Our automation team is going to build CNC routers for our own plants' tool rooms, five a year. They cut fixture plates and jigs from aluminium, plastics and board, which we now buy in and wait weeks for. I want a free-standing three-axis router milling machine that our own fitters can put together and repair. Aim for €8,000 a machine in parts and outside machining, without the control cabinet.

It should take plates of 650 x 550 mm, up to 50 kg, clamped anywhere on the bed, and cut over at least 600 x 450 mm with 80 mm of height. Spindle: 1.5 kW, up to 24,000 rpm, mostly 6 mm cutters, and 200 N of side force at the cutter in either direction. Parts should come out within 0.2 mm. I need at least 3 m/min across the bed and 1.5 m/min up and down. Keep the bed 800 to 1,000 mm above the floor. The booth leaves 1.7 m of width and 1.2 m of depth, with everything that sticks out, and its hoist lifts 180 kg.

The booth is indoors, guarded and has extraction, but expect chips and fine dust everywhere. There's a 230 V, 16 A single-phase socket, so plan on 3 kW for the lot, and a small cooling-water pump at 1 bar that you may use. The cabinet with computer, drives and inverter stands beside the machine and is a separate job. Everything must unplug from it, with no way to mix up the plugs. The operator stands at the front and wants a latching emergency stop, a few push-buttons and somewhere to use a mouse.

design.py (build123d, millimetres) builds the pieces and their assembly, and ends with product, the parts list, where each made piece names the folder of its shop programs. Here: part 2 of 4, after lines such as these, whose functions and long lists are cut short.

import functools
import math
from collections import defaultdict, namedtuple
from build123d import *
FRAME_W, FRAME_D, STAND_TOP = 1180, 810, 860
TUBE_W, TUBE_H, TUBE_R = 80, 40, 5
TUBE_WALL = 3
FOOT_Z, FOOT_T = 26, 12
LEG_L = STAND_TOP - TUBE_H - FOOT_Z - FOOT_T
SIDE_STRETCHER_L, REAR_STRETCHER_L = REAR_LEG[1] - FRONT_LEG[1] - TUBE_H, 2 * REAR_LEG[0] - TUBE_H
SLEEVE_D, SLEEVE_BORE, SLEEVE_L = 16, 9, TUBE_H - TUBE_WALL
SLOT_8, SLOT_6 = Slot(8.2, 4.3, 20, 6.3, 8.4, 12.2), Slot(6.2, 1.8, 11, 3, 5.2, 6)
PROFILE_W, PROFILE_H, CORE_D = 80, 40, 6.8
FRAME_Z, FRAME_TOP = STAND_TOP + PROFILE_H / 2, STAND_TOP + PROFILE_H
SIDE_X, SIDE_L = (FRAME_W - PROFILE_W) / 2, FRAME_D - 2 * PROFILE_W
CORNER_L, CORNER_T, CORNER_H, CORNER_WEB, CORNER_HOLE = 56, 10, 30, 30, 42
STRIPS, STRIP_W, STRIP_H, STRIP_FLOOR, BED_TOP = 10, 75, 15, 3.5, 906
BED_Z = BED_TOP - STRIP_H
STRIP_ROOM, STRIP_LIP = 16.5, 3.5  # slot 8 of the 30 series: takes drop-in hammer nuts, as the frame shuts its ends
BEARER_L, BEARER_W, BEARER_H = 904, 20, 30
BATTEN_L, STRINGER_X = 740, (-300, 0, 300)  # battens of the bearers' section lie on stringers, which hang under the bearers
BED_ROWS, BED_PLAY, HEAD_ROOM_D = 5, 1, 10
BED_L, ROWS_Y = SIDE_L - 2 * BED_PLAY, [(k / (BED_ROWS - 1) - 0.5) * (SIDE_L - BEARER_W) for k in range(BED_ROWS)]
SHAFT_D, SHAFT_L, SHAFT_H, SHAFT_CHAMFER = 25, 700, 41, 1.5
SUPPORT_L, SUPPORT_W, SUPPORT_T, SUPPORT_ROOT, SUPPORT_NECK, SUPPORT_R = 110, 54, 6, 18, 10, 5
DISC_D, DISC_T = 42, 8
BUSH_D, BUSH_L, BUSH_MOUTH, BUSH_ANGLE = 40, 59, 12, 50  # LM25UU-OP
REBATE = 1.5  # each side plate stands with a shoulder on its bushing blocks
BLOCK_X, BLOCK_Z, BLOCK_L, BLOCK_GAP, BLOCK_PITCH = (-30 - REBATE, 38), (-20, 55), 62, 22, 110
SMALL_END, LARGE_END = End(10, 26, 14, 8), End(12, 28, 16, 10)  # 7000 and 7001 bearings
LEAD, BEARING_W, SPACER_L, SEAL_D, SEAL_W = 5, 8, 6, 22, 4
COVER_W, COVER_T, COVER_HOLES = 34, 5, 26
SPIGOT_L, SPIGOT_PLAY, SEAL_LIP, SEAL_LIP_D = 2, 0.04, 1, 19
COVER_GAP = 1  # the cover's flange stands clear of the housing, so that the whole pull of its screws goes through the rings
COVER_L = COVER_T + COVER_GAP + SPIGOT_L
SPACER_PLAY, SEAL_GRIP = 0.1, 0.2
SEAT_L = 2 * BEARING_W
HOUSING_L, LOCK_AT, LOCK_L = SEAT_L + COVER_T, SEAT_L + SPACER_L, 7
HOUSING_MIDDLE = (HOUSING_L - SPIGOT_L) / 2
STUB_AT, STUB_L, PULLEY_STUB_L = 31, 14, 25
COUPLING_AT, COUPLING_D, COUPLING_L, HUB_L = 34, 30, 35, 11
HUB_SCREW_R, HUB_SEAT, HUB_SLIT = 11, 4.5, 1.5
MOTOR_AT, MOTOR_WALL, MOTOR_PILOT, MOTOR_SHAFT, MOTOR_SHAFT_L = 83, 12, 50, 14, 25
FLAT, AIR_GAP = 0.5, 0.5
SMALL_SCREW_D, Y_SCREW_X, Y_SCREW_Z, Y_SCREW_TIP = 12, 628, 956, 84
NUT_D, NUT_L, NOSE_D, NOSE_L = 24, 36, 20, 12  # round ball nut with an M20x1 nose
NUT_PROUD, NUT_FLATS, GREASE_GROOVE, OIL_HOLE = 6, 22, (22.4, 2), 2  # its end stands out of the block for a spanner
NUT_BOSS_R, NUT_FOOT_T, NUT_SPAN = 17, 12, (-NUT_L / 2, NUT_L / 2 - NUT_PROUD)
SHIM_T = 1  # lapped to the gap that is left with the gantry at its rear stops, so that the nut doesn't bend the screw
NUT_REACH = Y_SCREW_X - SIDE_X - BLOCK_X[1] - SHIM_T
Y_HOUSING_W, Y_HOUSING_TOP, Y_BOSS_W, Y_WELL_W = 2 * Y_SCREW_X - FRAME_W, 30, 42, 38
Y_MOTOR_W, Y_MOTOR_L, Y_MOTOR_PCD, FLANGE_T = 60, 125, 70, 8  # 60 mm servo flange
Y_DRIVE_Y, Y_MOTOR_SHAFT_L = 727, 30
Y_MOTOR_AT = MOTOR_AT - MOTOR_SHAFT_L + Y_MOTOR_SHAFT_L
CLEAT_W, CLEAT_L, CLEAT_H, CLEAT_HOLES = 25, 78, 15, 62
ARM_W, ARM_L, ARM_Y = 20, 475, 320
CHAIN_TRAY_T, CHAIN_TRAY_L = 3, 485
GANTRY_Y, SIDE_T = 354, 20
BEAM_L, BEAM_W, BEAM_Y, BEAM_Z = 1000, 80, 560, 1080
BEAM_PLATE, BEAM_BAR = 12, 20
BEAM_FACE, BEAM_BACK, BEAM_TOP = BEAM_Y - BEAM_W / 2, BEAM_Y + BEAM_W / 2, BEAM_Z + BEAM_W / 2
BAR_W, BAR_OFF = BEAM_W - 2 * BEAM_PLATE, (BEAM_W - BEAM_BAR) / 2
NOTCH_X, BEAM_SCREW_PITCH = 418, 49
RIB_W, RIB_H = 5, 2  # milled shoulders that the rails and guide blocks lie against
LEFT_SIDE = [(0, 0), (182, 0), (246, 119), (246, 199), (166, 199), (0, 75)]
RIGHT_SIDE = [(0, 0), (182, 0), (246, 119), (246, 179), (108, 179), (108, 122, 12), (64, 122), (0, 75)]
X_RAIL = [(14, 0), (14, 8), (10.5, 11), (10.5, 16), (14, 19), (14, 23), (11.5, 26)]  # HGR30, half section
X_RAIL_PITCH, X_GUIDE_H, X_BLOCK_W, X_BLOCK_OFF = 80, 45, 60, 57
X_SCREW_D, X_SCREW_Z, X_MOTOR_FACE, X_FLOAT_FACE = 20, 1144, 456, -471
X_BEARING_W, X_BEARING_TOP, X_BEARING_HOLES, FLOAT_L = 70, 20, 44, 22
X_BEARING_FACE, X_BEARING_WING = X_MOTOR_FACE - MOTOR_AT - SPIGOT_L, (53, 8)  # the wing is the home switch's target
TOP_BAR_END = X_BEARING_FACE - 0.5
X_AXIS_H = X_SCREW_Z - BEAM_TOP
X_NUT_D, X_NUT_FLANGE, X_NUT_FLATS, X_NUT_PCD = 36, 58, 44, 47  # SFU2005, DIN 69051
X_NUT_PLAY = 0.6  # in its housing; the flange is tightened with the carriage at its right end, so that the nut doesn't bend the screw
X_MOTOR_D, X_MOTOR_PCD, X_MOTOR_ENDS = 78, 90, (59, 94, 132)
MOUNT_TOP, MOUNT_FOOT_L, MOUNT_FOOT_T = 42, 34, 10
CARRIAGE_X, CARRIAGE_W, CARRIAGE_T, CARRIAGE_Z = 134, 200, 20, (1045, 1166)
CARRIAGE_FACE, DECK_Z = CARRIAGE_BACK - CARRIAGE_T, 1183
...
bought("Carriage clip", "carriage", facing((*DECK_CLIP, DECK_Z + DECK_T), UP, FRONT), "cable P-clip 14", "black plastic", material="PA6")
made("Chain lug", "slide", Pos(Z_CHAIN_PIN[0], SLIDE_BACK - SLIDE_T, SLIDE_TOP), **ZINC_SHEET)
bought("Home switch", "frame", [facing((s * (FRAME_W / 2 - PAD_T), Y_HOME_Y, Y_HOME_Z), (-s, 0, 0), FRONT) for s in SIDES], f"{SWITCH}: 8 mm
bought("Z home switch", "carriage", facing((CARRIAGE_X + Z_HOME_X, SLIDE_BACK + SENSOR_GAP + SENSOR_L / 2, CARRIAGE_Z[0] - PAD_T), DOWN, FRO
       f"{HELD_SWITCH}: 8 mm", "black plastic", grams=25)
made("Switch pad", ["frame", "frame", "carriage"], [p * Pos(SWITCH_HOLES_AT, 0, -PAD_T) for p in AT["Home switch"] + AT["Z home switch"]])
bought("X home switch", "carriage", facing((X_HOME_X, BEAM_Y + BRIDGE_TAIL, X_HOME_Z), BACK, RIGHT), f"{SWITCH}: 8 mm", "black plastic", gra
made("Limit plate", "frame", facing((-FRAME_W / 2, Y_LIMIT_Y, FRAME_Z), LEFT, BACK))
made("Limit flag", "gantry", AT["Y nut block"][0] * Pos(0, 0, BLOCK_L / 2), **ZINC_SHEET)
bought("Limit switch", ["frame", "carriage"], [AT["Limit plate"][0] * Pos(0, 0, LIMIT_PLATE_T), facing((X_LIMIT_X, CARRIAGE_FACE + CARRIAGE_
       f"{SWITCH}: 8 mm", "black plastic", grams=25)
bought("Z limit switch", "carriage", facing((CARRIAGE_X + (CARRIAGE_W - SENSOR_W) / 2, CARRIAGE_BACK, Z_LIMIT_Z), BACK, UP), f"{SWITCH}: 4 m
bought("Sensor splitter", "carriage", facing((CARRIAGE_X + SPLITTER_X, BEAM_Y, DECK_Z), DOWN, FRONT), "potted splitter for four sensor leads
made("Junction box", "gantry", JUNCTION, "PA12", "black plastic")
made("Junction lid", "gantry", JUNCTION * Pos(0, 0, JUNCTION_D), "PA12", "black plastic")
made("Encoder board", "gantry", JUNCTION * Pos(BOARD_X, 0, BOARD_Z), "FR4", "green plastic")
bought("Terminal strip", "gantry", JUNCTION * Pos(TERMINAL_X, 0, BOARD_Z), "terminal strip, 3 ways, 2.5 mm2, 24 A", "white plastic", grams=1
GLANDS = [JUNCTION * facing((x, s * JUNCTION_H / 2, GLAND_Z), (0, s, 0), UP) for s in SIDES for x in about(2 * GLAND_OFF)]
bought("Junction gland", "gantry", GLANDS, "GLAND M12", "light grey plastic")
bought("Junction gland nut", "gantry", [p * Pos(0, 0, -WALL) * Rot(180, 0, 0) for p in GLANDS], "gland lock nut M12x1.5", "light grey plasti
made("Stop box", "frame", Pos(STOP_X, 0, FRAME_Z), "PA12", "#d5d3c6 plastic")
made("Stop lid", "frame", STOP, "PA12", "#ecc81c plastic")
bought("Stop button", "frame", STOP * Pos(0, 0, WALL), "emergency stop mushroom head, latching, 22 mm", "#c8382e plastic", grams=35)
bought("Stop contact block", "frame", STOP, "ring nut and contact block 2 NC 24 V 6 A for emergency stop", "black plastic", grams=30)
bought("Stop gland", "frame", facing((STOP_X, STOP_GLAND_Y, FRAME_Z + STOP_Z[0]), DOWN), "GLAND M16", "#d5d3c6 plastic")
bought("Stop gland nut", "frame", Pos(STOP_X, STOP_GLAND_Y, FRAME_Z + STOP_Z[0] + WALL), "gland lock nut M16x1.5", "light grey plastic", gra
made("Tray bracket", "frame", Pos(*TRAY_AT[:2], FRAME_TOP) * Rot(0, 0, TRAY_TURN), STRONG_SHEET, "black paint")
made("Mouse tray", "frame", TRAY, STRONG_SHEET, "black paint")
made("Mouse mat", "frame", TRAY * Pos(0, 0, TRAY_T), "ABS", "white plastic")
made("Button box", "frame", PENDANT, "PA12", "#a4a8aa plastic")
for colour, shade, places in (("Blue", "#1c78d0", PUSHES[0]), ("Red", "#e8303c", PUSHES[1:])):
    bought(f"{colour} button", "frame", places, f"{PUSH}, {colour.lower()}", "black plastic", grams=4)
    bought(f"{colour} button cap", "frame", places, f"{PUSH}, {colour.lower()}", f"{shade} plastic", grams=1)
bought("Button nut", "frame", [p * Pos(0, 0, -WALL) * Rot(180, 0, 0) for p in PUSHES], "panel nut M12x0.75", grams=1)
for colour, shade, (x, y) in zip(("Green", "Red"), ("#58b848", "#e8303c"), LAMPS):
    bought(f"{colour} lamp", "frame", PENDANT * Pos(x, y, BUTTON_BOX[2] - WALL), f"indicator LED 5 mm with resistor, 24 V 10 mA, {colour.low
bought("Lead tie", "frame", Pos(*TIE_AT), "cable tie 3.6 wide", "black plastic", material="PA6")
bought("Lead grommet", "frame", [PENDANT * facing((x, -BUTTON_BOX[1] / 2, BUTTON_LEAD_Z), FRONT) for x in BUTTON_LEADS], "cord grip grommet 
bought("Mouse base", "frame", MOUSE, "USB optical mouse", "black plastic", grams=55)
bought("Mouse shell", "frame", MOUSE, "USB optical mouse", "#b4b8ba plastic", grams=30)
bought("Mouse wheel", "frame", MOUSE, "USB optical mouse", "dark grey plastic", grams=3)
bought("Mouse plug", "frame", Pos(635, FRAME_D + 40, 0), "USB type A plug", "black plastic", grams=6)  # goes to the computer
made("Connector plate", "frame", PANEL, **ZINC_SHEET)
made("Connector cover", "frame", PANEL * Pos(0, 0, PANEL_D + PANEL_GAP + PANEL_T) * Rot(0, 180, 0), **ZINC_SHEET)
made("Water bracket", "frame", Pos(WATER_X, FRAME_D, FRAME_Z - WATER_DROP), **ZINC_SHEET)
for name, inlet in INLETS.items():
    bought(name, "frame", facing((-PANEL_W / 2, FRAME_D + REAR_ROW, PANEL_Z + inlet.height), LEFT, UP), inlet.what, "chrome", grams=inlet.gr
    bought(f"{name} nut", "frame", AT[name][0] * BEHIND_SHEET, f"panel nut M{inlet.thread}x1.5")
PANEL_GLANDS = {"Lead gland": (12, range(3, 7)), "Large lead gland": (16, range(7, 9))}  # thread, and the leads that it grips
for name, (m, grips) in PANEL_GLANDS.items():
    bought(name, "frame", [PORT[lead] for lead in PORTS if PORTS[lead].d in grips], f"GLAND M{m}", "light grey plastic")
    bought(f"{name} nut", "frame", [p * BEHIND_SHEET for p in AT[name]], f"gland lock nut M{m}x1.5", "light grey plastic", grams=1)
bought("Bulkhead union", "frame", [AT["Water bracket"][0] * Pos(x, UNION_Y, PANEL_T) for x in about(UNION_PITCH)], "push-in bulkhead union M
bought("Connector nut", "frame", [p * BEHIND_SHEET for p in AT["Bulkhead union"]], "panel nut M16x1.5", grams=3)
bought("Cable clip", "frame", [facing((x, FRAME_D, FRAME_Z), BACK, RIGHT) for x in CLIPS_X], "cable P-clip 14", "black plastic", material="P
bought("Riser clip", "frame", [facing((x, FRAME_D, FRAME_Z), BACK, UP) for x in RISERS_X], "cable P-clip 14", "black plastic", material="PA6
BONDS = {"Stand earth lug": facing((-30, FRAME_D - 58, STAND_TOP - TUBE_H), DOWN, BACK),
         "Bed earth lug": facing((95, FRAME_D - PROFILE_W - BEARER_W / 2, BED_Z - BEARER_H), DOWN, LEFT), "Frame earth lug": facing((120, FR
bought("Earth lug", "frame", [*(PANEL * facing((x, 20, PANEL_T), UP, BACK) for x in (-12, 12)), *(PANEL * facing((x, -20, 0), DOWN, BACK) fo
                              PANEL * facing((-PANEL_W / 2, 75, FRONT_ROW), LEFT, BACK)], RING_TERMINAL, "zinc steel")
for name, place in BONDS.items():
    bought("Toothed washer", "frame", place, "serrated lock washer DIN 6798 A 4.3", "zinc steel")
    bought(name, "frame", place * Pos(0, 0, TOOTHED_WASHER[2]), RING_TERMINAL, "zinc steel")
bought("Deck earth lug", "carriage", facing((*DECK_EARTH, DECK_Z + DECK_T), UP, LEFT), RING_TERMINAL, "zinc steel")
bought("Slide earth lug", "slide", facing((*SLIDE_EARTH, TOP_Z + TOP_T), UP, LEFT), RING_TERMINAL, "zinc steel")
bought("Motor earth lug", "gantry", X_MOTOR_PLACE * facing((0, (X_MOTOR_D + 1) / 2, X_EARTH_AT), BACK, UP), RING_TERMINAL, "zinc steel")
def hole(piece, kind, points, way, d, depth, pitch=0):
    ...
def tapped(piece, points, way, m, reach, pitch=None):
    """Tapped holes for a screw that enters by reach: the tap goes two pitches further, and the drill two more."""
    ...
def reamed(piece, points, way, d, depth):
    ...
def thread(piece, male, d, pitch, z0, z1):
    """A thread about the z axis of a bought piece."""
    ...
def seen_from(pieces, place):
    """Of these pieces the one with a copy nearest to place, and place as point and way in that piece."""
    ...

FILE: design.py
def fasten(name, size, on, points, way, grip, into=None, sunk=0, wall=0, slot=None, under=None, washer=False, nut=False, drilled=True):
    """Screws through grip of every copy of a piece, from points on its face. They end in tapped holes of into (right through it, if
    wall is its thickness), in slot nuts that lie along slot, or in nuts. sunk: the counterbore; under: a piece between, and its thickness."""
    standard, sizes = size.split()
    m, length = (float(v) if "." in v else int(v) for v in sizes.lstrip("M").split("x"))
    if drilled:
        hole(on, "drill", points, way, CLEAR[m], grip + 1)
    if sunk:
        hole(on, "recess", points, way, COUNTERBORE[m], sunk)
    if standard == "ISO10642":
        hole(on, "sink", points, way, 2.24 * m, 1.12 * m)
    stack, rise = grip + (under[1] if under else 0), WASHER_T * washer - sunk
    for k, place in enumerate(list(AT[on])):
        body = BODY[f"{on}-{k + 1}"]
        for point in points:
            face = place * facing(point, -Vector(way), slot)
            far = face * Pos(0, 0, -stack)
            bought(name, body, face * Pos(0, 0, rise), size, "blackened steel" if "rail" in name else "zinc steel")
            if washer:
                bought(name.split(",")[0] + " washer", body, face, f"ISO7089 M{m}", "zinc steel")
            if under:
                piece, at, along = seen_from(under[0], face * Pos(0, 0, -grip))
                hole(piece, "drill", at, along, CLEAR[m], under[1] + 1)
            if slot:
                bought(f"Slot nut M{m}", body, far, f"slot nut M{m} for slot {6 if m == 3 else 8}, with spring ball and earthing teeth", "zinc steel")
            elif nut:
                bought(f"{name} nut", body, far * Rot(180, 0, 0), f"ISO10511 M{m}", "zinc steel")
            elif standard == "TAPPING":
                piece, at, along = seen_from(into, far)
                hole(piece, "drill", at, along, PILOT_D, length - stack + 1)
            elif into:
                tapped(*seen_from(into, far), m, wall or length - rise - stack)


def set_screw(name, size, on, tip, way, wall):
    """A set screw in every copy of a piece; its tip lies wall deep in it."""
    m, length = (int(v) for v in size.split()[1].lstrip("M").split("x"))
    mouth = Vector(tip) - Vector(way) * wall
    if "bought" in PIECES[on]:
        hole(on, "tap", [mouth], way, m, wall + 0.5, PITCH[m])
    else:
        tapped(on, [mouth], way, m, wall)
    for k, place in enumerate(AT[on]):
        bought(name, BODY[f"{on}-{k + 1}"], place * facing(tip, -Vector(way)) * Pos(0, 0, length), size, "blackened steel")


def press_pin(name, size, holder, k, point, way, out):
    """An m6 pin in the k-th copy of a piece, of which it stands out by out. Gives its diameter and how deep it goes in."""
    d, length = (int(v) for v in size.split()[1].split("x"))
    bought(name, BODY[f"{holder}-{k}"], AT[holder][k - 1] * facing(point, -Vector(way)) * Pos(0, 0, out - length), size)
    PRESSED.append((f"{name}-{len(AT[name])}", f"{holder}-{k}"))
    return d, length - out


def dowel(name, size, on, points, way, out, into, wall=0):
    """Dowels that are pressed in into, and enter the face of on by out. They are shut in, unless wall
    is its thickness: then its holes go right through, and only the fit holds them."""
    for point in points:
        _, (at,), along = seen_from(into, AT[on][0] * facing(point, way))
        d, depth = press_pin(name, size, into, 1, at, along, out)
        reamed(into, [at], along, d - PIN_GRIP if wall else d, depth + 0.5)
        reamed(on, [point], way, d, wall + 1 if wall else out + 0.5)


def stop_pin(name, size, holder, k, point, way, out):
    """A pin that takes thrust on its end, and so stands on the flat floor of its hole."""
    d, depth = press_pin(name, size, holder, k, point, way, out)
    hole(holder, "seat", [point], way, d - PIN_GRIP, depth)


# Stand: the frame is bolted down from under the top rails; sleeves pass the lower walls and bear on the upper ones
for rail, xs in FRAME_BOLTS.items():
    points = [(x, PROFILE_H / 2, -TUBE_H / 2) for x in xs]
    fasten("Frame bolt, thread lock", "ISO4762 M8x50", rail, points, UP, TUBE_H, slot=RIGHT, drilled=False)
    hole(rail, "drill", points, UP, KEY_HOLE, TUBE_WALL + 1)
    hole(rail, "drill", [(x, y, z + SLEEVE_L) for x, y, z in points], UP, CLEAR[8], TUBE_WALL + 1)
for stretcher in ("Side stretcher", "Rear stretcher"):
    hole(stretcher, "drill", [(0, 0, -TUBE_H / 2)], UP, VENT_HOLE, TUBE_WALL + 1)  # vent for welding
for plate in ("Front foot plate", "Rear foot plate"):
    tapped(plate, [(0, 0, 0)], UP, 12, FOOT_T)

# Frame and bed
fasten("Corner screw", "ISO4762 M8x20", "Corner bracket", [(CORNER_HOLE, CORNER_T, 0)], FRONT, CORNER_T, slot=RIGHT)
fasten("Corner screw", "ISO4762 M8x20", "Corner bracket", [(CORNER_T, CORNER_HOLE, 0)], LEFT, CORNER_T, slot=BACK)
fasten("Bearer screw", "ISO7380 M8x30", "Bed bearer", [(x, BEARER_W / 2, FRAME_Z - BED_Z) for x in BEARER_HOLES], FRONT, BEARER_W, slot=RIGHT)
for bar, y in (("Bed bearer", BED_PLAY), ("Bed batten", 0)):
    fasten("Stringer screw", "ISO10642 M6x40", bar, [(x, y, 0) for x in STRINGER_X], DOWN, BEARER_H, slot=BACK)
fasten("Strip screw", "ISO7380 M5x16", "Bed strip", [(x, 0, STRIP_FLOOR) for x in ROWS_Y], DOWN, STRIP_FLOOR, ("Bed bearer", "Bed batten"))
hole("Bed strip", "drill", [(x, 0, STRIP_H) for x in ROWS_Y], DOWN, HEAD_ROOM_D, STRIP_LIP + 1)  # lets the heads through the slot's lips

# Y guides
fasten("Support screw", "ISO4762 M6x16", "Shaft support", grid(SUPPORT_HOLES, PROFILE_H, SUPPORT_T), DOWN, SUPPORT_T, slot=RIGHT)
fasten("Shaft screw", "ISO4762 M6x30", "Shaft support", [(x, 0, 0) for x in about(SHAFT_HOLES)], UP, SHAFT_H - SHAFT_D / 2, ("Left shaft", "Right shaft"), sunk=6.5)
fasten("Disc screw", "ISO10642 M6x20", "Stop disc", [(0, 0, DISC_T)], DOWN, DISC_T, "Left shaft")
hole("Bushing block", "seat", [(0, -BLOCK_L / 2, 0)], BACK, BUSH_D, BUSH_L)
hole("Bushing block", "recess", [(0, BLOCK_L / 2, 0)], FRONT, BUSH_D - 3, BLOCK_L - BUSH_L + 1)
set_screw("Bushing set screw, thread lock", "ISO4026 M6x16", "Bushing block", (BUSH_D / 2, 0, 0), LEFT, BLOCK_X[1] - BUSH_D / 2)  # keeps the bushing on its shoulder
hole("Bushing block", "drill", [(0, 0, BLOCK_Z[1])], DOWN, 5, BLOCK_Z[1] - BUSH_D / 2 + 1)  # oil way to the bushing
hole("Bushing block", "tap", [(0, 0, BLOCK_Z[1])], DOWN, 6, 9, PITCH[6])
bought("Oil plug", "gantry", [p * Pos(0, 0, BLOCK_Z[1] - 1) for p in AT["Bushing block"]], "ISO4026 M6x6", "blackened steel")

# Gantry
for s, plate, upper, rise in ((-1, "Left side plate", "Beam top bar", BAR_OFF), (1, "Right side plate", "Beam end block", END_BLOCK_RISE)):
    for middle in (BLOCK_L / 2, BLOCK_L / 2 + BLOCK_PITCH):
        fasten("Block screw", "ISO4762 M6x25", plate, [(0, y, FOOT_HOLES_Z) for y in about(FOOT_HOLES, middle)], (s, 0, 0), SIDE_T - REBATE, "Bushing block", sunk=6.5)
        fasten("Lower block screw", "ISO4762 M6x20", plate, [(0, middle, FOOT_LOW_HOLE_Z)], (s, 0, 0), SIDE_T - REBATE, "Bushing block", sunk=9, wall=11 + REBATE)
    for bar, z in ((upper, rise), ("Beam bottom bar", -BAR_OFF)):
        fasten("Beam end screw", "ISO4762 M8x30", plate, [(s * SIDE_T, y, BEAM_Z + z - SIDE_Z) for y in about(BEAM_END_HOLES, BEAM_Y - GANTRY_Y)], (-s, 0, 0), SIDE_T, bar, sunk=8.5)
    # The plate turns about its one dowel until all four bushings run free; then the beam's end screws are tightened
    dowel("Beam dowel", "ISO2338 6x30", plate, [(0, BEAM_Y + BEAM_DOWEL_Y - GANTRY_Y, BEAM_Z - BAR_OFF - SIDE_Z)], (s, 0, 0), SIDE_T - 1, "Beam bottom bar", wall=SIDE_T)
BEAM_SCREWS = [k * BEAM_SCREW_PITCH for k in range(-10, 11)]
for name, plate, y, way, xs in (("Beam front screw", "Beam front plate", 0, BACK, BEAM_SCREWS), ("Beam rear screw", "Beam rear plate", BEAM_PLATE, FRONT, BEAM_SCREWS[1::2])):
    fasten(name, "ISO4762 M5x16", plate, [(x, y, BAR_OFF) for x in xs if x < TOP_BAR_END], way, BEAM_PLATE, "Beam top bar", sunk=5.2)
    fasten(name, "ISO4762 M5x16", plate, [(x, y, BAR_OFF) for x in xs if TOP_BAR_END < x < NOTCH_X], way, BEAM_PLATE, "Beam end block", sunk=5.2)
    fasten(name, "ISO4762 M5x16", plate, [(x, y, -BAR_OFF) for x in xs], way, BEAM_PLATE, "Beam bottom bar", sunk=5.2)
fasten("Beam rear screw", "ISO4762 M5x16", "Beam rear plate", [(x, BEAM_PLATE, -END_BLOCK_RISE) for x in END_BLOCK_HOLES], FRONT, BEAM_PLATE, "Beam end block", sunk=5.2)
fasten("X rail screw", "ISO4762 M8x25", "X rail", [(k * X_RAIL_PITCH, 0, X_RAIL[-1][1]) for k in range(-6, 7)], DOWN, X_RAIL[-1][1], "Beam front plate", sunk=12, wall=BEAM_PLATE)

# Screw supports and motors
for cover, end, housings in (("Bearing cover", SMALL_END, ("Y drive housing", "Z bearing block")), ("Large bearing cover", LARGE_END, ("X bearing block",))):
    for housing in housings:
        hole(housing, "seat", [(0, 0, -SPIGOT_L)], UP, end.bearing, SPIGOT_L + SEAT_L)
        hole(housing, "seat", [(0, 0, SEAT_L)], UP, SEAL_D, SEAL_W)
        hole(housing, "recess", [(0, 0, SEAT_L + SEAL_W)], UP, SEAL_LIP_D, SEAL_LIP + 1)
    hole(cover, "seat", [(0, 0, COVER_L)], DOWN, SEAL_D, COVER_L - SEAL_LIP)
    hole(cover, "recess", [(0, 0, SEAL_LIP)], DOWN, SEAL_LIP_D, SEAL_LIP + 1)
    fasten("Cover screw, thread lock", "ISO4762 M3x12", cover, grid(COVER_HOLES, COVER_HOLES), UP, COVER_T + COVER_GAP, housings)
hole("X floating block", "seat", [(0, 0, FLOAT_L)], DOWN, LARGE_END.bearing, BEARING_W + 2)
hole("X floating block", "recess", [(0, 0, 0)], UP, SEAL_D, FLOAT_L - BEARING_W)

hole("Y drive housing", "seat", [(0, 0, Y_MOTOR_AT)], DOWN, MOTOR_PILOT, 4)
hole("Y drive housing", "recess", [(0, 0, Y_MOTOR_AT - 4)], DOWN, COUPLING_D + 4, MOTOR_WALL + 4)
hole("X nut housing", "seat", [(-BRIDGE_W / 2, 0, 0)], RIGHT, X_NUT_D + X_NUT_PLAY, BRIDGE_W + 1)
hole("X motor mount", "seat", [(0, 0, 0)], DOWN, MOTOR_PILOT, MOTOR_WALL + 1)
fasten("Housing bolt", "ISO4762 M8x100", "Rear member", [(-FRAME_W / 2 - Y_HOUSING_W, y, 0) for y in about(PROFILE_H)], RIGHT, 0, "Rear member",
       under=("Y drive housing", Y_HOUSING_W), drilled=False)
fasten("Housing bolt", "ISO4762 M8x100", "Rear member", [(FRAME_W / 2 + Y_HOUSING_W, y, 0) for y in about(PROFILE_H)], LEFT, Y_HOUSING_W, "Rear member", drilled=False)
fasten("Cleat screw", "ISO7380 M8x25", "Housing cleat", [(0, y, CLEAT_H) for y in about(PROFILE_H)], DOWN, CLEAT_H, slot=RIGHT)
fasten("Cleat bolt", "ISO4762 M8x40", "Housing cleat", [(-CLEAT_W / 2, y, CLEAT_H / 2) for y in about(CLEAT_HOLES)], RIGHT, CLEAT_W, "Y drive housing")
fasten("Y motor screw", "ISO4762 M5x16", "Y motor", circle(Y_MOTOR_PCD, FLANGE_T), DOWN, FLANGE_T, "Y drive housing", wall=MOTOR_WALL)
fasten("X motor screw", "ISO4762 M5x16", "X motor", circle(X_MOTOR_PCD, FLANGE_T), DOWN, FLANGE_T, "X motor mount", wall=MOTOR_WALL)
for support, middle, seat in (("X bearing block", HOUSING_MIDDLE, "Beam end block"), ("X floating block", FLOAT_L / 2, "Beam top bar")):
    fasten("Bearing block screw", "ISO4762 M6x55", support, [(x, X_BEARING_TOP, middle) for x in about(X_BEARING_HOLES)], FRONT, X_BEARING_TOP + X_AXIS_H, seat, sunk=5)
dowel("Drive dowel", f"ISO2338 {DRIVE_DOWEL_D}x16", "X bearing block", [(x, -X_AXIS_H, HOUSING_MIDDLE) for x in about(BEARING_DOWELS)], BACK, 6, "Beam end block")
fasten("Mount screw", "ISO4762 M6x20", "X motor mount", [(x, MOUNT_FOOT_T - X_AXIS_H - BEAM_BAR, MOUNT_HOLES_AT) for x in about(MOUNT_HOLES)], FRONT, MOUNT_FOOT_T, "Beam end block")
dowel("Drive dowel", f"ISO2338 {DRIVE_DOWEL_D}x16", "X motor mount", [(x, -X_AXIS_H - BEAM_BAR, -MOTOR_WALL / 2) for x in about(MOUNT_HOLES)], BACK, 6, "Beam end block")

# Stops: a pin in each Y housing meets the nut block, two in the X nut housing meet the bearing blocks, and a lug on the slide meets the Z nut block
for k, s in enumerate(SIDES, 1):
    stop_pin("Y stop pin", "ISO2338 8x90", "Y drive housing", k, (s * Y_STOP_OFF, 0, -SPIGOT_L), UP, Y_DRIVE_Y - SPIGOT_L - GANTRY_Y - BLOCK_L / 2 - NUT_SPAN[1] - STOPS["Y"])
for s, name, size, face, stop in zip(SIDES, ("Left stop pin", "Right stop pin"), ("ISO2338 8x80", "ISO2338 8x24"), (X_FLOAT_FACE, X_BEARING_FACE), STOPS["X"]):
    stop_pin(name, size, "X nut housing", 1, (s * BRIDGE_W / 2, *X_STOP_AT), (-s, 0, 0), s * (face - CARRIAGE_X - stop) - BRIDGE_W / 2)
Z_STOP_DROP = spot(AT["Z stop lug"][0])[2] - Z_STOP_SIZE[2] / 2 - SLIDE_Z
fasten("Z stop screw, thread lock", "ISO4762 M6x20", "Spindle plate", [(x, 0, Z_STOP_DROP) for x in about(Z_STOP_HOLES, Z_STOP_X)], BACK, SLIDE_T, "Z stop lug", sunk=6.5, wall=Z_STOP_SIZE[1])

# Nuts, couplings and pulleys
for holder in ("Y nut block", "Z nut block"):
    hole(holder, "seat", [(0, 0, NUT_SPAN[1])], DOWN, NUT_D, NUT_L - NOSE_L - NUT_PROUD)
    tapped(holder, [(0, 0, NOSE_L - NUT_L / 2)], DOWN, NOSE_D, NOSE_L, pitch=1)
for s in SIDES:  # the upper hole takes the set screw, and the lower one the grease nipple
    tapped("Y nut block", [(0, s * NUT_BOSS_R, NUT_SET_AT)], (0, -s, 0), 5, NUT_BOSS_R - NUT_D / 2)
bought("Y nut set screw, thread lock", "gantry", [p * Pos(0, 0, NUT_BOSS_R) for p in Y_NUT_PORTS], "ISO4026 M5x5", "blackened steel")
set_screw("Z nut set screw, thread lock", "ISO4026 M5x5", "Z nut block", (0, -NUT_D / 2, NUT_SET_AT), BACK, NUT_BOSS_R - NUT_D / 2)
GALLERY = (-Z_NUT_WINGS / 2, Z_NIPPLE[1], NUT_SET_AT)
for mouth, way, m, length in (((*Z_NIPPLE, NUT_SPAN[0]), UP, 5, NUT_SET_AT - NUT_SPAN[0] + 1), (GALLERY, RIGHT, 4, (Z_NUT_WINGS - NUT_D) / 2 + 2)):  # grease way to the Z nut
    hole("Z nut block", "drill", [mouth], way, round(m - PITCH[m], 1), length)
    hole("Z nut block", "tap", [mouth], way, m, 7, PITCH[m])
bought("Gallery plug, thread lock", "carriage", AT["Z nut block"][0] * facing(GALLERY, LEFT), "ISO4026 M4x5", "blackened steel")
fasten("Y nut block screw", "ISO4762 M5x25", "Y nut block", [(NUT_REACH - NUT_FOOT_T, y, z) for y, z, _ in grid(*Y_NUT_HOLES)], RIGHT, NUT_FOOT_T, "Bushing block",
       under=("Nut block shim", SHIM_T))
fasten("Z end screw, thread lock", "ISO7380 M5x10", "Z end washer", [(0, 0, END_WASHER[2])], DOWN, END_WASHER[2], "Z ball screw", drilled=False)
hole("Y ball screw", "sink", [(0, 0, Y_SCREW_TIP - Y_DRIVE_Y)], UP, 4, 3.5)  # centre hole in the free end
fasten("X nut screw", "ISO4762 M6x20", "X ball nut", circle(X_NUT_PCD, -10, (0, 45, 135, 180, 225, 315)), UP, 10, "X nut housing")
for hub in ("Y screw hub", "X screw hub", "Motor hub"):
    fasten("Hub clamp screw", "ISO4762 M3x12", hub, [(COUPLING_D / 2, HUB_SCREW_R, HUB_L / 2)], LEFT, (COUPLING_D - HUB_SLIT) / 2, sunk=COUPLING_D / 2 - HUB_SEAT)
    hole(hub, "tap", [(-HUB_SLIT / 2, HUB_SCREW_R, HUB_L / 2)], LEFT, 3, 12, PITCH[3])
for tip, way in (((0, SMALL_END.stub / 2 - FLAT), FRONT), ((SMALL_END.stub / 2, 0), LEFT)):  # the key takes the torque, and these keep the pulley at its height
    set_screw("Pulley set screw, thread lock", "ISO4026 M3x4", "Pulley", (*tip, BELT_W + 5.5), way, 4)

# Carriage
fasten("Carriage screw", "ISO4762 M8x20", "Carriage plate", [(x + s * X_BLOCK_OFF, 0, z) for s in SIDES for x, z, _ in grid(*X_BLOCK_HOLES)], BACK, CARRIAGE_T, "X guide block", sunk=9)
fasten("Nut housing screw", "ISO4762 M6x25", "Carriage plate", [(x, 0, z + X_SCREW_Z - BEAM_Z) for x, z, _ in grid(*BRIDGE_HOLES)], BACK, CARRIAGE_T, "X nut housing", sunk=6.5)
fasten("Z block screw", "ISO4762 M4x16", "Z guide block", grid(*Z_BLOCK_HOLES, Z_GUIDE_H - Z_BLOCK_FLANGE), UP, Z_BLOCK_FLANGE, "Carriage plate")
fasten("Z nut block screw", "ISO4762 M6x25", "Z nut block", [(x, CARRIAGE_FACE - Z_SCREW_Y - NUT_FOOT_T, sum(NUT_SPAN) / 2) for x in about(Z_NUT_HOLES)], BACK, NUT_FOOT_T, "Carriage plate")
for holder, place in zip(("Carriage plate", "X nut housing"), AT["Buffer"]):
    tapped(*seen_from(holder, place), 4, 8)

# Slide
fasten("Top plate screw, thread lock", "ISO4762 M5x16", "Top plate", [(x, 0, TOP_T) for x in about(Z_HOUSING_HOLES)], DOWN, TOP_T, "Z bearing block", sunk=5.2)
Z_MOTOR_HOLES = [(Z_MOTOR_OFF[0] + x, Z_MOTOR_OFF[1] + y, z) for x, y, z in circle(Z_MOTOR_PCD, TOP_T)]
fasten("Z motor screw", "ISO7380 M4x16", "Top plate", Z_MOTOR_HOLES, DOWN, TOP_T, "Z motor end shield", drilled=False)
fasten("Z rail screw", "ISO4762 M4x16", "Z rail", [(k * Z_RAIL_PITCH, 0, Z_RAIL[-1][1]) for k in (-1.5, -0.5, 0.5, 1.5)], DOWN, Z_RAIL[-1][1], "Spindle plate", sunk=5.3)
fasten("Z bearing screw, thread lock", "ISO4762 M6x16", "Spindle plate", [(x, 0, TOP_Z - HOUSING_L / 2 - SLIDE_Z) for x in about(Z_HOUSING_HOLES)], BACK, SLIDE_T, "Z bearing block", sunk=8)
fasten("Saddle screw", "ISO4762 M6x30", "Spindle saddle", [(x, -SADDLE_T, z) for x in about(SADDLE_HOLES) for z in SADDLE_HOLES_Z], BACK, SADDLE_T, "Spindle plate", wall=SLIDE_T, washer=True)
for clamp, (z, _) in CLAMPS.items():
    hole(clamp, "seat", [(0, 0, CLAMPS[clamp][1] / 2)], DOWN, SPINDLE_D, CLAMPS[clamp][1] + 1)
    fasten("Clamp screw, thread lock", "ISO4762 M6x16", "Spindle saddle", [(x, 0, z - SLIDE_Z) for x in about(CLAMP_HOLES)], FRONT, SADDLE_T - SADDLE_GROOVE, clamp, sunk=6.2)
    fasten("Pinch screw", "ISO4762 M6x50", clamp, [(CLAMP_W / 2, PINCH_Y, 0)], LEFT, (CLAMP_W - CLAMP_SLIT) / 2, sunk=CLAMP_W / 2 - PINCH_SEAT)
    hole(clamp, "recess", [(-CLAMP_W / 2, PINCH_Y, 0)], RIGHT, 8, CLAMP_W / 2 - PINCH_SEAT)
    tapped(clamp, [(-PINCH_SEAT, PINCH_Y, 0)], RIGHT, 6, PINCH_SEAT - CLAMP_SLIT / 2)

# Chains and their carriers
ARM_OFF = ARM_X - Y_CHAIN_PIN[0]
fasten("Arm screw", "ISO7380 M5x35", "Chain tray", [(ARM_OFF, y, CHAIN_TRAY_T) for y in ARM_HOLES], DOWN, CHAIN_TRAY_T, "Y drive housing", under=("Tray arm", ARM_W))
fasten("Chain tray screw", "ISO10642 M3x8", "Chain tray", [(ARM_OFF, y, CHAIN_TRAY_T) for y in CHAIN_TRAY_HOLES], DOWN, CHAIN_TRAY_T, slot=BACK)
fasten("Post screw", "ISO4762 M6x40", "Chain post", [(0, OUTRIGGER_W / 2, z) for z in POST_HOLES], FRONT, OUTRIGGER_W, "Right side plate")
fasten("Outrigger screw, thread lock", "ISO7380 M4x12", "Chain outrigger", [(-SIDE_T / 2, y, OUTRIGGER_T) for y in OUTRIGGER_HOLES], DOWN, OUTRIGGER_T, "Chain post")
fasten("Shelf screw, thread lock", "ISO7380 M4x12", "Chain shelf", [(x, SHELF_T, SHELF_HOLES_Z) for x in SHELF_HOLES], FRONT, SHELF_T, "Beam rear plate", wall=BEAM_PLATE)
fasten("Deck screw, thread lock", "ISO7380 M5x12", "Chain deck", [(0, y, DECK_T) for y in DECK_HOLES], DOWN, DECK_T, "X nut housing")
fasten("Clip screw", "ISO7380 M4x12", "Carriage clip", [(0, 0, CLIP_T)], DOWN, CLIP_T, "X nut housing", under=("Chain deck", DECK_T))

fasten("Lug screw, thread lock", "ISO7380 M4x12", "Chain lug", [(x, SLIDE_T / 2, PANEL_T) for x in about(LUG_HOLES)], DOWN, PANEL_T, "Spindle plate")
for end, sense, carrier, wall in (("Y chain fixed end", -1, "Chain tray", CHAIN_TRAY_T), ("X chain moving end", 1, "Chain deck", DECK_T),
                                  ("Z chain fixed end", -1, "Chain deck", DECK_T), ("Z chain moving end", 1, "Chain lug", PANEL_T),
                                  ("X chain fixed end", -1, "Chain shelf", SHELF_T), ("Y chain moving end", 1, "Chain outrigger", OUTRIGGER_T)):
    chain = CHAINS[end[0]]
    points = [(sense * CHAIN_END_HOLE, y, CHAIN_FLOOR - chain.height / 2 - CHAIN_LIFT) for y in about(CHAIN_END_PITCH)]
    fasten("Chain end bolt", "ISO7380 M4x12", end, points, DOWN, CHAIN_FLOOR, under=(carrier, wall), nut=True)

# Switches
SWITCH_POINTS = [(SWITCH_HOLES_AT, y, SENSOR_H) for y in about(SWITCH_HOLES)]
for switch in ("Home switch", "Z home switch"):
    fasten("Home switch screw", "ISO4762 M3x30", switch, SWITCH_POINTS, DOWN, SENSOR_H, ("Y drive housing", "Carriage plate"), sunk=1.5, under=("Switch pad", PAD_T))
for switch, seat in (("Limit switch", ("Limit plate", "Carriage plate")), ("Z limit switch", "Carriage plate"), ("X home switch", "X nut housing")):
    fasten("Switch screw", "ISO4762 M3x20", switch, SWITCH_POINTS, DOWN, SENSOR_H, seat, sunk=1.5)
fasten("Splitter screw", "ISO7380 M3x20", "Sensor splitter", SWITCH_POINTS, DOWN, SENSOR_H, "Chain deck", sunk=1.5)  # their low heads pass over the X bearing block
fasten("Limit plate screw", "ISO10642 M4x16", "Limit plate", [(x, 0, LIMIT_PLATE_T) for x in about(LIMIT_PLATE_HOLES)], DOWN, LIMIT_PLATE_T, slot=RIGHT)
fasten("Flag screw, thread lock", "ISO4762 M3x10", "Limit flag", [(NUT_REACH - NUT_FOOT_T / 2, y, FLAG_T) for y in about(FLAG_HOLES)], DOWN, FLAG_T, "Y nut block")

# Boxes
JUNCTION_CORNERS = grid(JUNCTION_W - 8, JUNCTION_H - 8)
BOX_CORNERS = grid(BUTTON_BOX[0] - 10, BUTTON_BOX[1] - 10)
fasten("Junction screw", "ISO7380 M4x12", "Junction box", [(x, JUNCTION_HOLES_AT, WALL) for x in about(JUNCTION_HOLES)], DOWN, WALL, "Beam rear plate", wall=BEAM_PLATE)
fasten("Junction lid screw", "TAPPING 2.9x9.5", "Junction lid", [(x, y, WALL) for x, y, _ in JUNCTION_CORNERS], DOWN, WALL, "Junction box")
fasten("Board screw", "TAPPING 2.9x9.5", "Encoder board", [(x, y, BOARD_T) for x, y in BOARD_HOLES], DOWN, BOARD_T, "Junction box")
fasten("Terminal screw", "TAPPING 2.9x9.5", "Terminal strip", [(x, 0, TERMINAL_FOOT) for x in about(TERMINAL_PITCH)], DOWN, TERMINAL_FOOT, "Junction box")
for place in GLANDS:
    piece, at, way = seen_from("Junction box", place)
    hole(piece, "drill", at, way, 12.3, WALL + 1)
fasten("Stop box screw", "ISO7380 M4x16", "Stop box", [(x, -STOP_BACK, 0) for x in about(STOP_EARS)], BACK, STOP_BACK, slot=RIGHT)
fasten("Stop lid screw", "TAPPING 2.9x9.5", "Stop lid", grid(*STOP_LID_HOLES, WALL), DOWN, WALL, "Stop box")
hole("Stop lid", "drill", [(0, 0, WALL)], DOWN, STOP_HOLE, WALL + 1)
hole("Stop box", "drill", [(0, STOP_GLAND_Y, STOP_Z[0])], UP, 16.3, WALL + 1)
TO_BRACKET = AT["Tray bracket"][0].inverse()
fasten("Bracket screw, thread lock", "ISO4762 M6x12", "Tray bracket", [spot(TO_BRACKET, (BRACKET_HOLES_X, y, FRAME_TOP + BRACKET_T)) for y in about(PROFILE_H, PROFILE_W / 2)],
       DOWN, BRACKET_T, slot=heading(TO_BRACKET, RIGHT))
fasten("Tray bolt", "ISO7380 M5x16", "Mouse tray", [(TRAY_T, y, TRAY_HOLES_Z) for y in TRAY_HOLES], LEFT, TRAY_T, under=("Tray bracket", BRACKET_T), nut=True)
fasten("Button box screw", "TAPPING 2.9x13", "Mouse tray", [(BUTTON_BOX_AT[0] + x, BUTTON_BOX_AT[1] + y, 0) for x, y, _ in BOX_CORNERS], UP, TRAY_T, "Button box",
       under=("Mouse mat", MAT_T))
hole("Button box", "drill", [(x, y, BUTTON_BOX[2]) for x, y in BUTTONS], DOWN, 12.3, WALL + 1)
hole("Button box", "drill", [(x, -BUTTON_BOX[1] / 2, BUTTON_LEAD_Z) for x in BUTTON_LEADS], BACK, GROMMET_HOLE, WALL + 1)
hole("Button box", "drill", [(SPARE_LEAD_X, -BUTTON_BOX[1] / 2, BUTTON_LEAD_Z)], BACK, 5, WALL + 1)
hole("Button box", "drill", [(x, y, BUTTON_BOX[2]) for x, y in LAMPS], DOWN, LAMP_D + 0.3, WALL + 1)

# Connector box, water bracket, earth and clips
fasten("Connector plate screw, thread lock", "ISO4762 M6x12", "Connector plate", [(x, FRAME_Z - PANEL_Z, PANEL_T) for x in about(PANEL_HOLES)], DOWN, PANEL_T, slot=RIGHT)
for s in SIDES:
    points = [(x, s * (PANEL_H / 2 + PANEL_T), PANEL_D + PANEL_GAP + PANEL_T - PANEL_COVER_HOLES[1]) for x in about(PANEL_COVER_HOLES[0])]
    fasten("Connector cover screw", "ISO4762 M3x6", "Connector cover", points, (0, -s, 0), PANEL_T, "Connector plate", wall=PANEL_T)
PANEL_THREADS = {name: sizes[0] for name, sizes in (INLETS | PANEL_GLANDS).items()}
for name, m in (PANEL_THREADS | {"Bulkhead union": 16}).items():
    for place in AT[name]:
        piece, at, way = seen_from(("Connector plate", "Water bracket"), place)
        hole(piece, "drill", at, way, m + 0.3, PANEL_T + 1)
fasten("Water bracket screw, thread lock", "ISO4762 M6x12", "Water bracket", [(x, PANEL_T, WATER_DROP) for x in about(UNION_PITCH)], FRONT, PANEL_T, slot=RIGHT)
fasten("Earth stud", "ISO7380 M4x10", "Earth lug", [(0, 0, LUG_T)], DOWN, LUG_T, under=("Connector plate", PANEL_T), nut=True)
fasten("Earth stud", "ISO7380 M4x10", "Deck earth lug", [(0, 0, LUG_T)], DOWN, LUG_T, under=("Chain deck", DECK_T), nut=True)
fasten("Earth screw, thread lock", "ISO7380 M4x10", "Slide earth lug", [(0, 0, LUG_T)], DOWN, LUG_T, "Top plate", wall=TOP_T)
fasten("Motor earth screw", "ISO7380 M4x8", "Motor earth lug", [(0, 0, LUG_T)], DOWN, LUG_T, "X motor")
for lug, end in zip(BONDS, ({"into": "Stand long rail", "wall": TUBE_WALL}, {"into": "Bed bearer"}, {"slot": RIGHT})):
    fasten("Bond screw", "ISO7380 M4x12", lug, [(0, 0, LUG_T)], DOWN, LUG_T + TOOTHED_WASHER[2], **end)
fasten("Clip screw", "ISO7380 M4x12", "Cable clip", [(0, 0, CLIP_T)], DOWN, CLIP_T, slot=RIGHT)
fasten("Clip screw", "ISO7380 M4x12", "Riser clip", [(0, 0, CLIP_T)], DOWN, CLIP_T, slot=BACK)

# Threads about the axes of bought pieces
for name, end in (("Y ball screw", SMALL_END), ("Z ball screw", SMALL_END), ("X ball screw", LARGE_END)):
    thread(name, True, end.journal, 1, LOCK_AT - 3, STUB_AT)
thread("Small lock nut", False, SMALL_END.journal, 1, 0, LOCK_L)
thread("Large lock nut", False, LARGE_END.journal, 1, 0, LOCK_L)
thread("Y ball nut", True, NOSE_D, 1, NOSE_L - NUT_L / 2, -NUT_L / 2)
thread("Z ball nut", True, NOSE_D, 1, NOSE_L - NUT_L / 2, -NUT_L / 2)
thread("Spindle rotor", True, COLLET_THREAD, 1.5, *SPINDLE_NOSE)
thread("Collet nut", False, COLLET_THREAD, 1.5, -21, -35)
thread("Buffer", True, 4, PITCH[4], 0, -8)
thread("Stop button", True, 22, 1, 0, -14)
thread("Stop contact block", False, 22, 1, 0, -16)
thread("Blue button", True, 12, 0.75, 0, -8)
thread("Red button", True, 12, 0.75, 0, -8)
thread("Button nut", False, 12, 0.75, 0, 2.5)
thread("Junction gland nut", False, 12, 1.5, 0, 4)
thread("Stop gland nut", False, 16, 1.5, 0, 4)
for name, inlet in INLETS.items():
    thread(name, True, inlet.thread, 1.5, 0, -INLET_STUB)
for name, m in PANEL_THREADS.items():
    thread(f"{name} nut", False, m, 1.5, 0, 4)
thread("Grease nipple", True, 5, PITCH[5], 0, -4.5)
thread("Bulkhead union", True, 16, 1.5, 0, -10)
thread("Connector nut", False, 16, 1.5, 0, 4)
SLOT_NUTS = {8: (SLOT_8, 13.5, 10, 20), 6: (SLOT_8, 13.5, 10, 20), 4: (SLOT_8, 13.5, 10, 20), 3: (SLOT_6, 9, 4.8, 10)}  # slot, width, depth, length
for m, (slot, _, depth, _) in SLOT_NUTS.items():
    thread(f"Slot nut M{m}", False, m, PITCH[m], -1, -depth)

# ---------------------------------------------------------------- Features, for use inside a BuildPart


def outline(points, plane=Plane.XY):
    """A sketch through corners (u, v) or (u, v, radius)."""
    area = sum(a[0] * b[1] - b[0] * a[1] for a, b in zip(points, [*points[1:], points[0]]))
    with BuildSketch(plane, mode=Mode.PRIVATE) as sketch:
        Polygon(*[p[:2] for p in (points if area > 0 else points[::-1])], align=None)
        for u, v, r in (p for p in points if len(p) == 3):
            fillet(sketch.vertices().sort_by_distance((u, v, 0))[0], r)
    return sketch.sketch


def corners(u, v, r=0):
    return [(a, b, r) if r else (a, b) for a, b in ((u[0], v[0]), (u[1], v[0]), (u[1], v[1]), (u[0], v[1]))]


def both_sides(half):
    return [*half, *((-p[0], *p[1:]) for p in reversed(half))]


def prism(points, span, plane=Plane.XY, mode=Mode.ADD):
    extrude(outline(points, plane.offset(min(span))), max(span) - min(span), dir=plane.z_dir, mode=mode)


def block(x, y, z, r=0, mode=Mode.ADD):
    prism(corners(x, y, r), z, mode=mode)


def turned(points, mode=Mode.ADD):
    """A body about z through corners (diameter, z)."""
    revolve(outline([(p[0] / 2, *p[1:]) for p in points], Plane.XZ), Axis.Z, mode=mode)


def rod(d, span, at=(0, 0, 0), way=UP, mode=Mode.ADD):
    with Locations(facing(at, way) * Pos(0, 0, span[0])):
        Cylinder(d / 2, span[1] - span[0], align=BASE, mode=mode)


def hexagon(flats, span, mode=Mode.ADD):
    prism([p[:2] for p in circle(flats / math.cos(math.pi / 6), 0, range(0, 360, 60))], span, mode=mode)


def wedge(r, angle, width, span, mode=Mode.ADD):
    """A sector about z, wide enough to cover radius r."""
    prism([(0, 0), *(p[:2] for p in circle(4 * r, 0, (angle - width / 2, angle, angle + width / 2)))], span, mode=mode)


def flange(root, out, span, t, height, side=1):
    """A wall of sheet t bent square to the floor, inner radius t. root: the middle of its outer face, level with the floor's far side; side -1 bends it down."""
    plane = Plane(root, x_dir=out, z_dir=Vector(out).cross(Vector(0, 0, side)))
    prism([(-2 * t - 0.5, 0), (0, 0, 2 * t), (0, height), (-t, height), (-t, t, t), (-2 * t - 0.5, t)], about(span), plane)


def holes(piece):
    """Cuts all the holes that the fastenings and seats of a piece ask for."""
    alike = defaultdict(list)
    for bore in HOLES[piece]:
        alike[bore.kind, bore.d, bore.depth].append(facing(bore.at, bore.way))
    for (kind, d, depth), places in alike.items():
        with Locations(*places):
            if kind == "sink":
                Cone(d / 2, 0, depth, align=BASE, mode=CUT)
            else:
                Cylinder(d / 2, depth, align=BASE, mode=CUT)
            if kind == "seat":
                Cone(d / 2 + LEAD_IN, d / 2 - LEAD_IN, 2 * LEAD_IN, align=BASE, mode=CUT)


# ---------------------------------------------------------------- Stand, frame and bed


def tube(piece, width, length, mitred=False):
    with BuildPart() as part:
        prism(corners(about(width), about(TUBE_H), TUBE_R), about(length), Plane.YZ)
        prism(corners(about(width - 2 * TUBE_WALL), about(TUBE_H - 2 * TUBE_WALL), TUBE_R - TUBE_WALL), about(length), Plane.YZ, CUT)
        if mitred:
            prism(both_sides([(length / 2 + width / 2, -width), (length / 2 - 1.5 * width, width)]), about(2 * TUBE_H), mode=Mode.INTERSECT)
        holes(piece)
    return part.part


def make_stand_long_rail():
    return tube("Stand long rail", TUBE_W, FRAME_W, mitred=True)


def make_stand_side_rail():
    return tube("Stand side rail", TUBE_W, FRAME_D, mitred=True)


def make_front_leg():
    return tube("Front leg", TUBE_W, LEG_L)


def make_rear_leg():
    return tube("Rear leg", TUBE_H, LEG_L)


def make_side_stretcher():
    return tube("Side stretcher", TUBE_H, SIDE_STRETCHER_L)


def make_rear_stretcher():
    return tube("Rear stretcher", TUBE_H, REAR_STRETCHER_L)


def make_frame_sleeve():
    return ring(SLEEVE_D, SLEEVE_BORE, SLEEVE_L)


def drilled_block(piece, x, y, z, r=0):
    with BuildPart() as part:
        block(x, y, z, r)
        holes(piece)
    return part.part


def make_front_foot_plate():
    return drilled_block("Front foot plate", about(TUBE_W), about(TUBE_H), (0, FOOT_T), TUBE_R)


def make_rear_foot_plate():
    return drilled_block("Rear foot plate", about(TUBE_H), about(TUBE_H), (0, FOOT_T), TUBE_R)


def slotted_section(width, height, slot, r):
    """The rim of a T-slot profile, with one slot to each square of each face."""
    half = [(slot.mouth, 0), (slot.mouth, slot.lip), (slot.room, slot.lip), (slot.room, slot.side), (slot.floor, slot.depth)]
    groove = both_sides([(-w / 2, depth) for w, depth in half])
    rim = []
    for (c, s), along, across in zip(((1, 0), (0, 1), (-1, 0), (0, -1)), (width, height) * 2, (height, width) * 2):
        middles = about(height) if along > height else (0,)
        face = [*((m + u, v - across / 2) for m in middles for u, v in groove), (along / 2, -across / 2, r)]
        rim += [(c * p[0] - s * p[1], s * p[0] + c * p[1], *p[2:]) for p in face]
    return rim


FRAME_SECTION = (slotted_section(PROFILE_W, PROFILE_H, SLOT_8, 3),
                 [both_sides([(7.5, -17.5), (7.5, -12.5), (13, -7), (13, 7), (7.5, 12.5), (7.5, 17.5)]),
                  *(corners(about(5, u), about(5, v), 1) for u, v, _ in grid(PROFILE_W - 10, PROFILE_H - 10))],
                 [(u, 0, CORE_D) for u in about(PROFILE_H)])
ARM_SECTION = (slotted_section(ARM_W, ARM_W, SLOT_6, 1.5), [], [(0, 0, 4.2)])
STRIP_SECTION = (both_sides([(STRIP_ROOM / 2, STRIP_FLOOR), (STRIP_ROOM / 2, STRIP_H - STRIP_LIP), (SLOT_8.mouth / 2, STRIP_H - STRIP_LIP), (SLOT_8.mouth / 2, STRIP_H),
                             (STRIP_W / 2 - 0.2, STRIP_H, 0.8), (STRIP_W / 2 - 0.2, 0, 0.8)]),
                 [corners(about(23, u), (3, STRIP_H - 3), 2) for u in about(45)], [])
SEAT_EDGE = SHAFT_H - math.sqrt(SHAFT_D**2 - SUPPORT_NECK**2) / 2
SUPPORT_RIM = both_sides([(SUPPORT_W / 2, 0), (SUPPORT_W / 2, SUPPORT_T), (SUPPORT_ROOT / 2, SUPPORT_T, SUPPORT_R), (SUPPORT_NECK / 2, SEAT_EDGE)])


def extrusion(piece, section, length):
    rim, hollows, cores = section
    with BuildPart() as part:
        prism(rim, about(length), Plane.YZ)
        for hollow in hollows:
            prism(hollow, about(length), Plane.YZ, CUT)
        for u, v, d in cores:
            rod(d, about(length), (0, u, v), RIGHT, CUT)
        holes(piece)
    return part.part


def make_front_member():
    return extrusion("Front member", FRAME_SECTION, FRAME_W)


def make_rear_member():
    return extrusion("Rear member", FRAME_SECTION, FRAME_W)


def make_side_member():
    return extrusion("Side member", FRAME_SECTION, SIDE_L)


def make_bed_stringer():
    return extrusion("Bed stringer", FRAME_SECTION, BED_L)


def make_bed_strip():
    return extrusion("Bed strip", STRIP_SECTION, BED_L)


def make_tray_arm():
    return extrusion("Tray arm", ARM_SECTION, ARM_L)


def make_corner_bracket():
    with BuildPart() as part:
        leg = [(2, 0), (CORNER_L, 0), (CORNER_L, CORNER_T), (CORNER_WEB, CORNER_T, 9)]
        prism([*leg, *((p[1], p[0], *p[2:]) for p in reversed(leg))], about(CORNER_H))
        holes("Corner bracket")
    return part.part


def make_bed_bearer():
    return drilled_block("Bed bearer", about(BEARER_L), about(BEARER_W), (-BEARER_H, 0))


def make_bed_batten():
    return drilled_block("Bed batten", about(BATTEN_L), about(BEARER_W), (-BEARER_H, 0))


# ---------------------------------------------------------------- Y axis


def make_shaft_support():
    with BuildPart() as part:
        prism(SUPPORT_RIM, about(SUPPORT_L), Plane.YZ)
        rod(SHAFT_D, about(SUPPORT_L), (0, 0, SHAFT_H), RIGHT, CUT)
        holes("Shaft support")
    return part.part


def shaft(piece):
    with BuildPart() as part:
        rod(SHAFT_D, about(SHAFT_L), way=RIGHT)
        chamfer(part.edges().filter_by(GeomType.CIRCLE), SHAFT_CHAMFER)
        holes(piece)
    return part.part


def make_stop_disc():
    with BuildPart() as part:
        rod(DISC_D, (0, DISC_T))
        chamfer(part.edges().sort_by(Axis.Z)[-1], LEAD_IN)
        holes("Stop disc")
    return part.part


def make_bushing_block():
    with BuildPart() as part:
        block(BLOCK_X, about(BLOCK_L), BLOCK_Z)
        holes("Bushing block")
        block(about(BLOCK_GAP), about(BLOCK_L), (BLOCK_Z[0], 0), mode=CUT)  # passes the shaft supports
    return part.part


def make_ball_bushing():
    with BuildPart() as part:
        bore = SHAFT_D + 0.04
        turned([(bore, 1), (34, 1), (34, 0), (BUSH_D, 0), (BUSH_D, BUSH_L), (34, BUSH_L), (34, BUSH_L - 1), (bore, BUSH_L - 1)])
        flare = math.tan(math.radians(BUSH_ANGLE / 2))
        apex = math.sqrt(SHAFT_D**2 - BUSH_MOUTH**2) / 2 - BUSH_MOUTH / 2 / flare
        prism([(0, apex), *both_sides([(BUSH_D * flare, apex + BUSH_D)])], (0, BUSH_L), mode=CUT)
        rod(OIL_HOLE, (0, BUSH_D), (0, 0, BLOCK_L / 2), FRONT, CUT)
    return part.part


def make_y_nut_block():
    with BuildPart() as part:
        rod(2 * NUT_BOSS_R, NUT_SPAN)
        block((0, NUT_REACH), about(2 * NUT_BOSS_R), NUT_SPAN)
        block((NUT_REACH - NUT_FOOT_T, NUT_REACH), about(2 * NUT_BOSS_R), about(BLOCK_L))
        holes("Y nut block")
    return part.part


def make_nut_block_shim():
    return drilled_block("Nut block shim", about(BLOCK_L), about(2 * NUT_BOSS_R), (0, SHIM_T), 1)


def make_limit_flag():
    """Hangs from the left nut block beside the frame, in line with the front limit switch"""
    heel, (outer, inner), top = NUT_REACH - NUT_FOOT_T, FLAG_X, -FLAG_HOLES - 2
    with BuildPart() as part:
        prism([(heel, top, 2), (NUT_REACH, top, 2), (NUT_REACH, NUT_BOSS_R), (inner, FLAG_DROP / 2), (inner, FLAG_DROP, 2), (outer, FLAG_DROP, 2),
               (outer, FLAG_DROP / 2), (heel, NUT_BOSS_R)], (0, FLAG_T))
        holes("Limit flag")
    return part.part


def make_limit_plate():
    return drilled_block("Limit plate", about(LIMIT_PLATE_L), about(PAD_W), (0, LIMIT_PLATE_T))


def make_switch_pad():
    return drilled_block("Switch pad", about(PAD_L), about(PAD_W), (0, PAD_T))


def make_y_drive_housing():
    """Fixed support and motor bracket in one, the same on both sides. Bearing seat and motor pilot are bored from opposite ends;
    the jaw coupling takes the 0.05 that they may lie out of line"""
    ledge, wall = Y_HOUSING_TOP - ARM_W, Y_MOTOR_AT - MOTOR_WALL
    with BuildPart() as part:
        block(about(Y_HOUSING_W), (STAND_TOP + 4 - Y_SCREW_Z, ledge), (-SPIGOT_L, Y_MOTOR_AT))
        block(about(Y_BOSS_W), (ledge, Y_HOUSING_TOP), (-SPIGOT_L, HOUSING_L))
        block(about(Y_HOUSING_W), (ledge, Y_HOUSING_TOP), (wall, Y_MOTOR_AT))
        prism(corners(about(Y_WELL_W), (HOUSING_L, wall), CORNER_R), (-ledge, Y_WELL_W / 2), Plane.XZ, CUT)  # well for lock nut and coupling
        holes("Y drive housing")
    return part.part


def make_housing_cleat():
    """Ties the Y drive housing to the top of the frame, against the tilt that the screw's thrust gives it"""
    return drilled_block("Housing cleat", about(CLEAT_W), about(CLEAT_L), (0, CLEAT_H))


def bearing_cover(piece, end):
    with BuildPart() as part:
        block(about(COVER_W), about(COVER_W), (0, COVER_T), 3)
        rod(end.bearing - SPIGOT_PLAY, (COVER_T, COVER_L))
        holes(piece)
    return part.part


def make_bearing_cover():
    return bearing_cover("Bearing cover", SMALL_END)


def make_large_bearing_cover():
    return bearing_cover("Large bearing cover", LARGE_END)


def ring(outside, inside, length):
    with BuildPart() as part:
        rod(outside, (0, length))
        rod(inside, (0, length), mode=CUT)
    return part.part


def make_small_spacer():
    return ring(SMALL_END.spacer, SMALL_END.journal + SPACER_PLAY, SPACER_L)


def make_large_spacer():
    return ring(LARGE_END.spacer, LARGE_END.journal + SPACER_PLAY, SPACER_L)


# ---------------------------------------------------------------- Gantry


def side_plate(piece, rim, side):
    with BuildPart() as part:
        prism(rim, (0, side * SIDE_T), Plane.YZ)
        prism(corners((0, BEAM_BACK - GANTRY_Y), (0, BLOCK_Z[1] - BLOCK_Z[0])), (side * (SIDE_T - REBATE), side * SIDE_T), Plane.YZ, CUT)
        holes(piece)
    return part.part


def make_left_side_plate():
    return side_plate("Left side plate", LEFT_SIDE, -1)


def make_right_side_plate():
    return side_plate("Right side plate", RIGHT_SIDE, 1)


def beam_plate(piece, ledge=False):
    with BuildPart() as part:
        block(about(BEAM_L), (0, BEAM_PLATE), about(BEAM_W))
        block((NOTCH_X, BEAM_L / 2), (0, BEAM_PLATE), about(BEAM_BAR, BAR_OFF), mode=CUT)  # seat of the X motor
        if ledge:
            block(about(BEAM_L), (-RIB_H, 0), (-X_RAIL[0][0] - RIB_W, -X_RAIL[0][0]))  # the rail rests on it
        holes(piece)
    return part.part


def make_beam_front_plate():
    return beam_plate("Beam front plate", ledge=True)


def make_beam_rear_plate():
    return beam_plate("Beam rear plate")


def make_beam_top_bar():
    return drilled_block("Beam top bar", (-BEAM_L / 2, TOP_BAR_END), about(BAR_W), about(BEAM_BAR))


def make_beam_bottom_bar():
    return drilled_block("Beam bottom bar", about(BEAM_L), about(BAR_W), about(BEAM_BAR))


def make_beam_end_block():
    """Carries both the X bearing block and the motor mount, on seats and dowels that are cut in one set-up"""
    start, half = X_BEARING_FACE - NOTCH_X, BEAM_W / 2 - BEAM_BAR
    with BuildPart() as part:
        block((start, BEAM_L / 2 - NOTCH_X), about(BAR_W), (-half, half))
        block((start, 0), about(BAR_W), (half, BEAM_W / 2))
        holes("Beam end block")
    return part.part


def pedestal(width, bottom, top, bevel=5):
    return both_sides([(width / 2, bottom), (width / 2, top - bevel), (width / 2 - bevel, top)])


def x_support(piece, rim, span):
    with BuildPart() as part:
        prism(rim, span)
        holes(piece)
    return part.part


def make_x_bearing_block():
    rim = [(X_BEARING_WING[0], -X_AXIS_H), X_BEARING_WING, *pedestal(X_BEARING_W, -X_AXIS_H, X_BEARING_TOP)[2:]]
    return x_support("X bearing block", rim, (-SPIGOT_L, HOUSING_L))


def make_x_floating_block():
    return x_support("X floating block", pedestal(X_BEARING_W, -X_AXIS_H, X_BEARING_TOP), (0, FLOAT_L))


def make_x_motor_mount():
    sole = -X_AXIS_H - BEAM_BAR
    with BuildPart() as part:
        prism(pedestal(BEAM_W, sole, MOUNT_TOP), (-MOTOR_WALL, 0))
        block(about(BEAM_W), (sole, sole + MOUNT_FOOT_T), (-MOUNT_FOOT_L, 0))
        holes("X motor mount")
    return part.part


# ---------------------------------------------------------------- Carriage and slide


def make_carriage_plate():
    span = [z - BEAM_Z for z in CARRIAGE_Z]
    with BuildPart() as part:
        block(about(CARRIAGE_W), (0, CARRIAGE_T), span)
        block(about(CHANNEL_W), (0, CHANNEL_D), span, mode=CUT)  # room for the Z screw, its nut and its bearing block
        for s in SIDES:
            block(about(RIB_W, s * (Z_RAIL_X - (Z_BLOCK_W + RIB_W) / 2)), (-RIB_H, 0), span)  # shoulders of the Z blocks
        block(about(CARRIAGE_W), (CARRIAGE_T, CARRIAGE_T + RIB_H), about(RIB_W, (X_BLOCK_W + RIB_W) / 2))  # rests on the X blocks
        holes("Carriage plate")
    return part.part
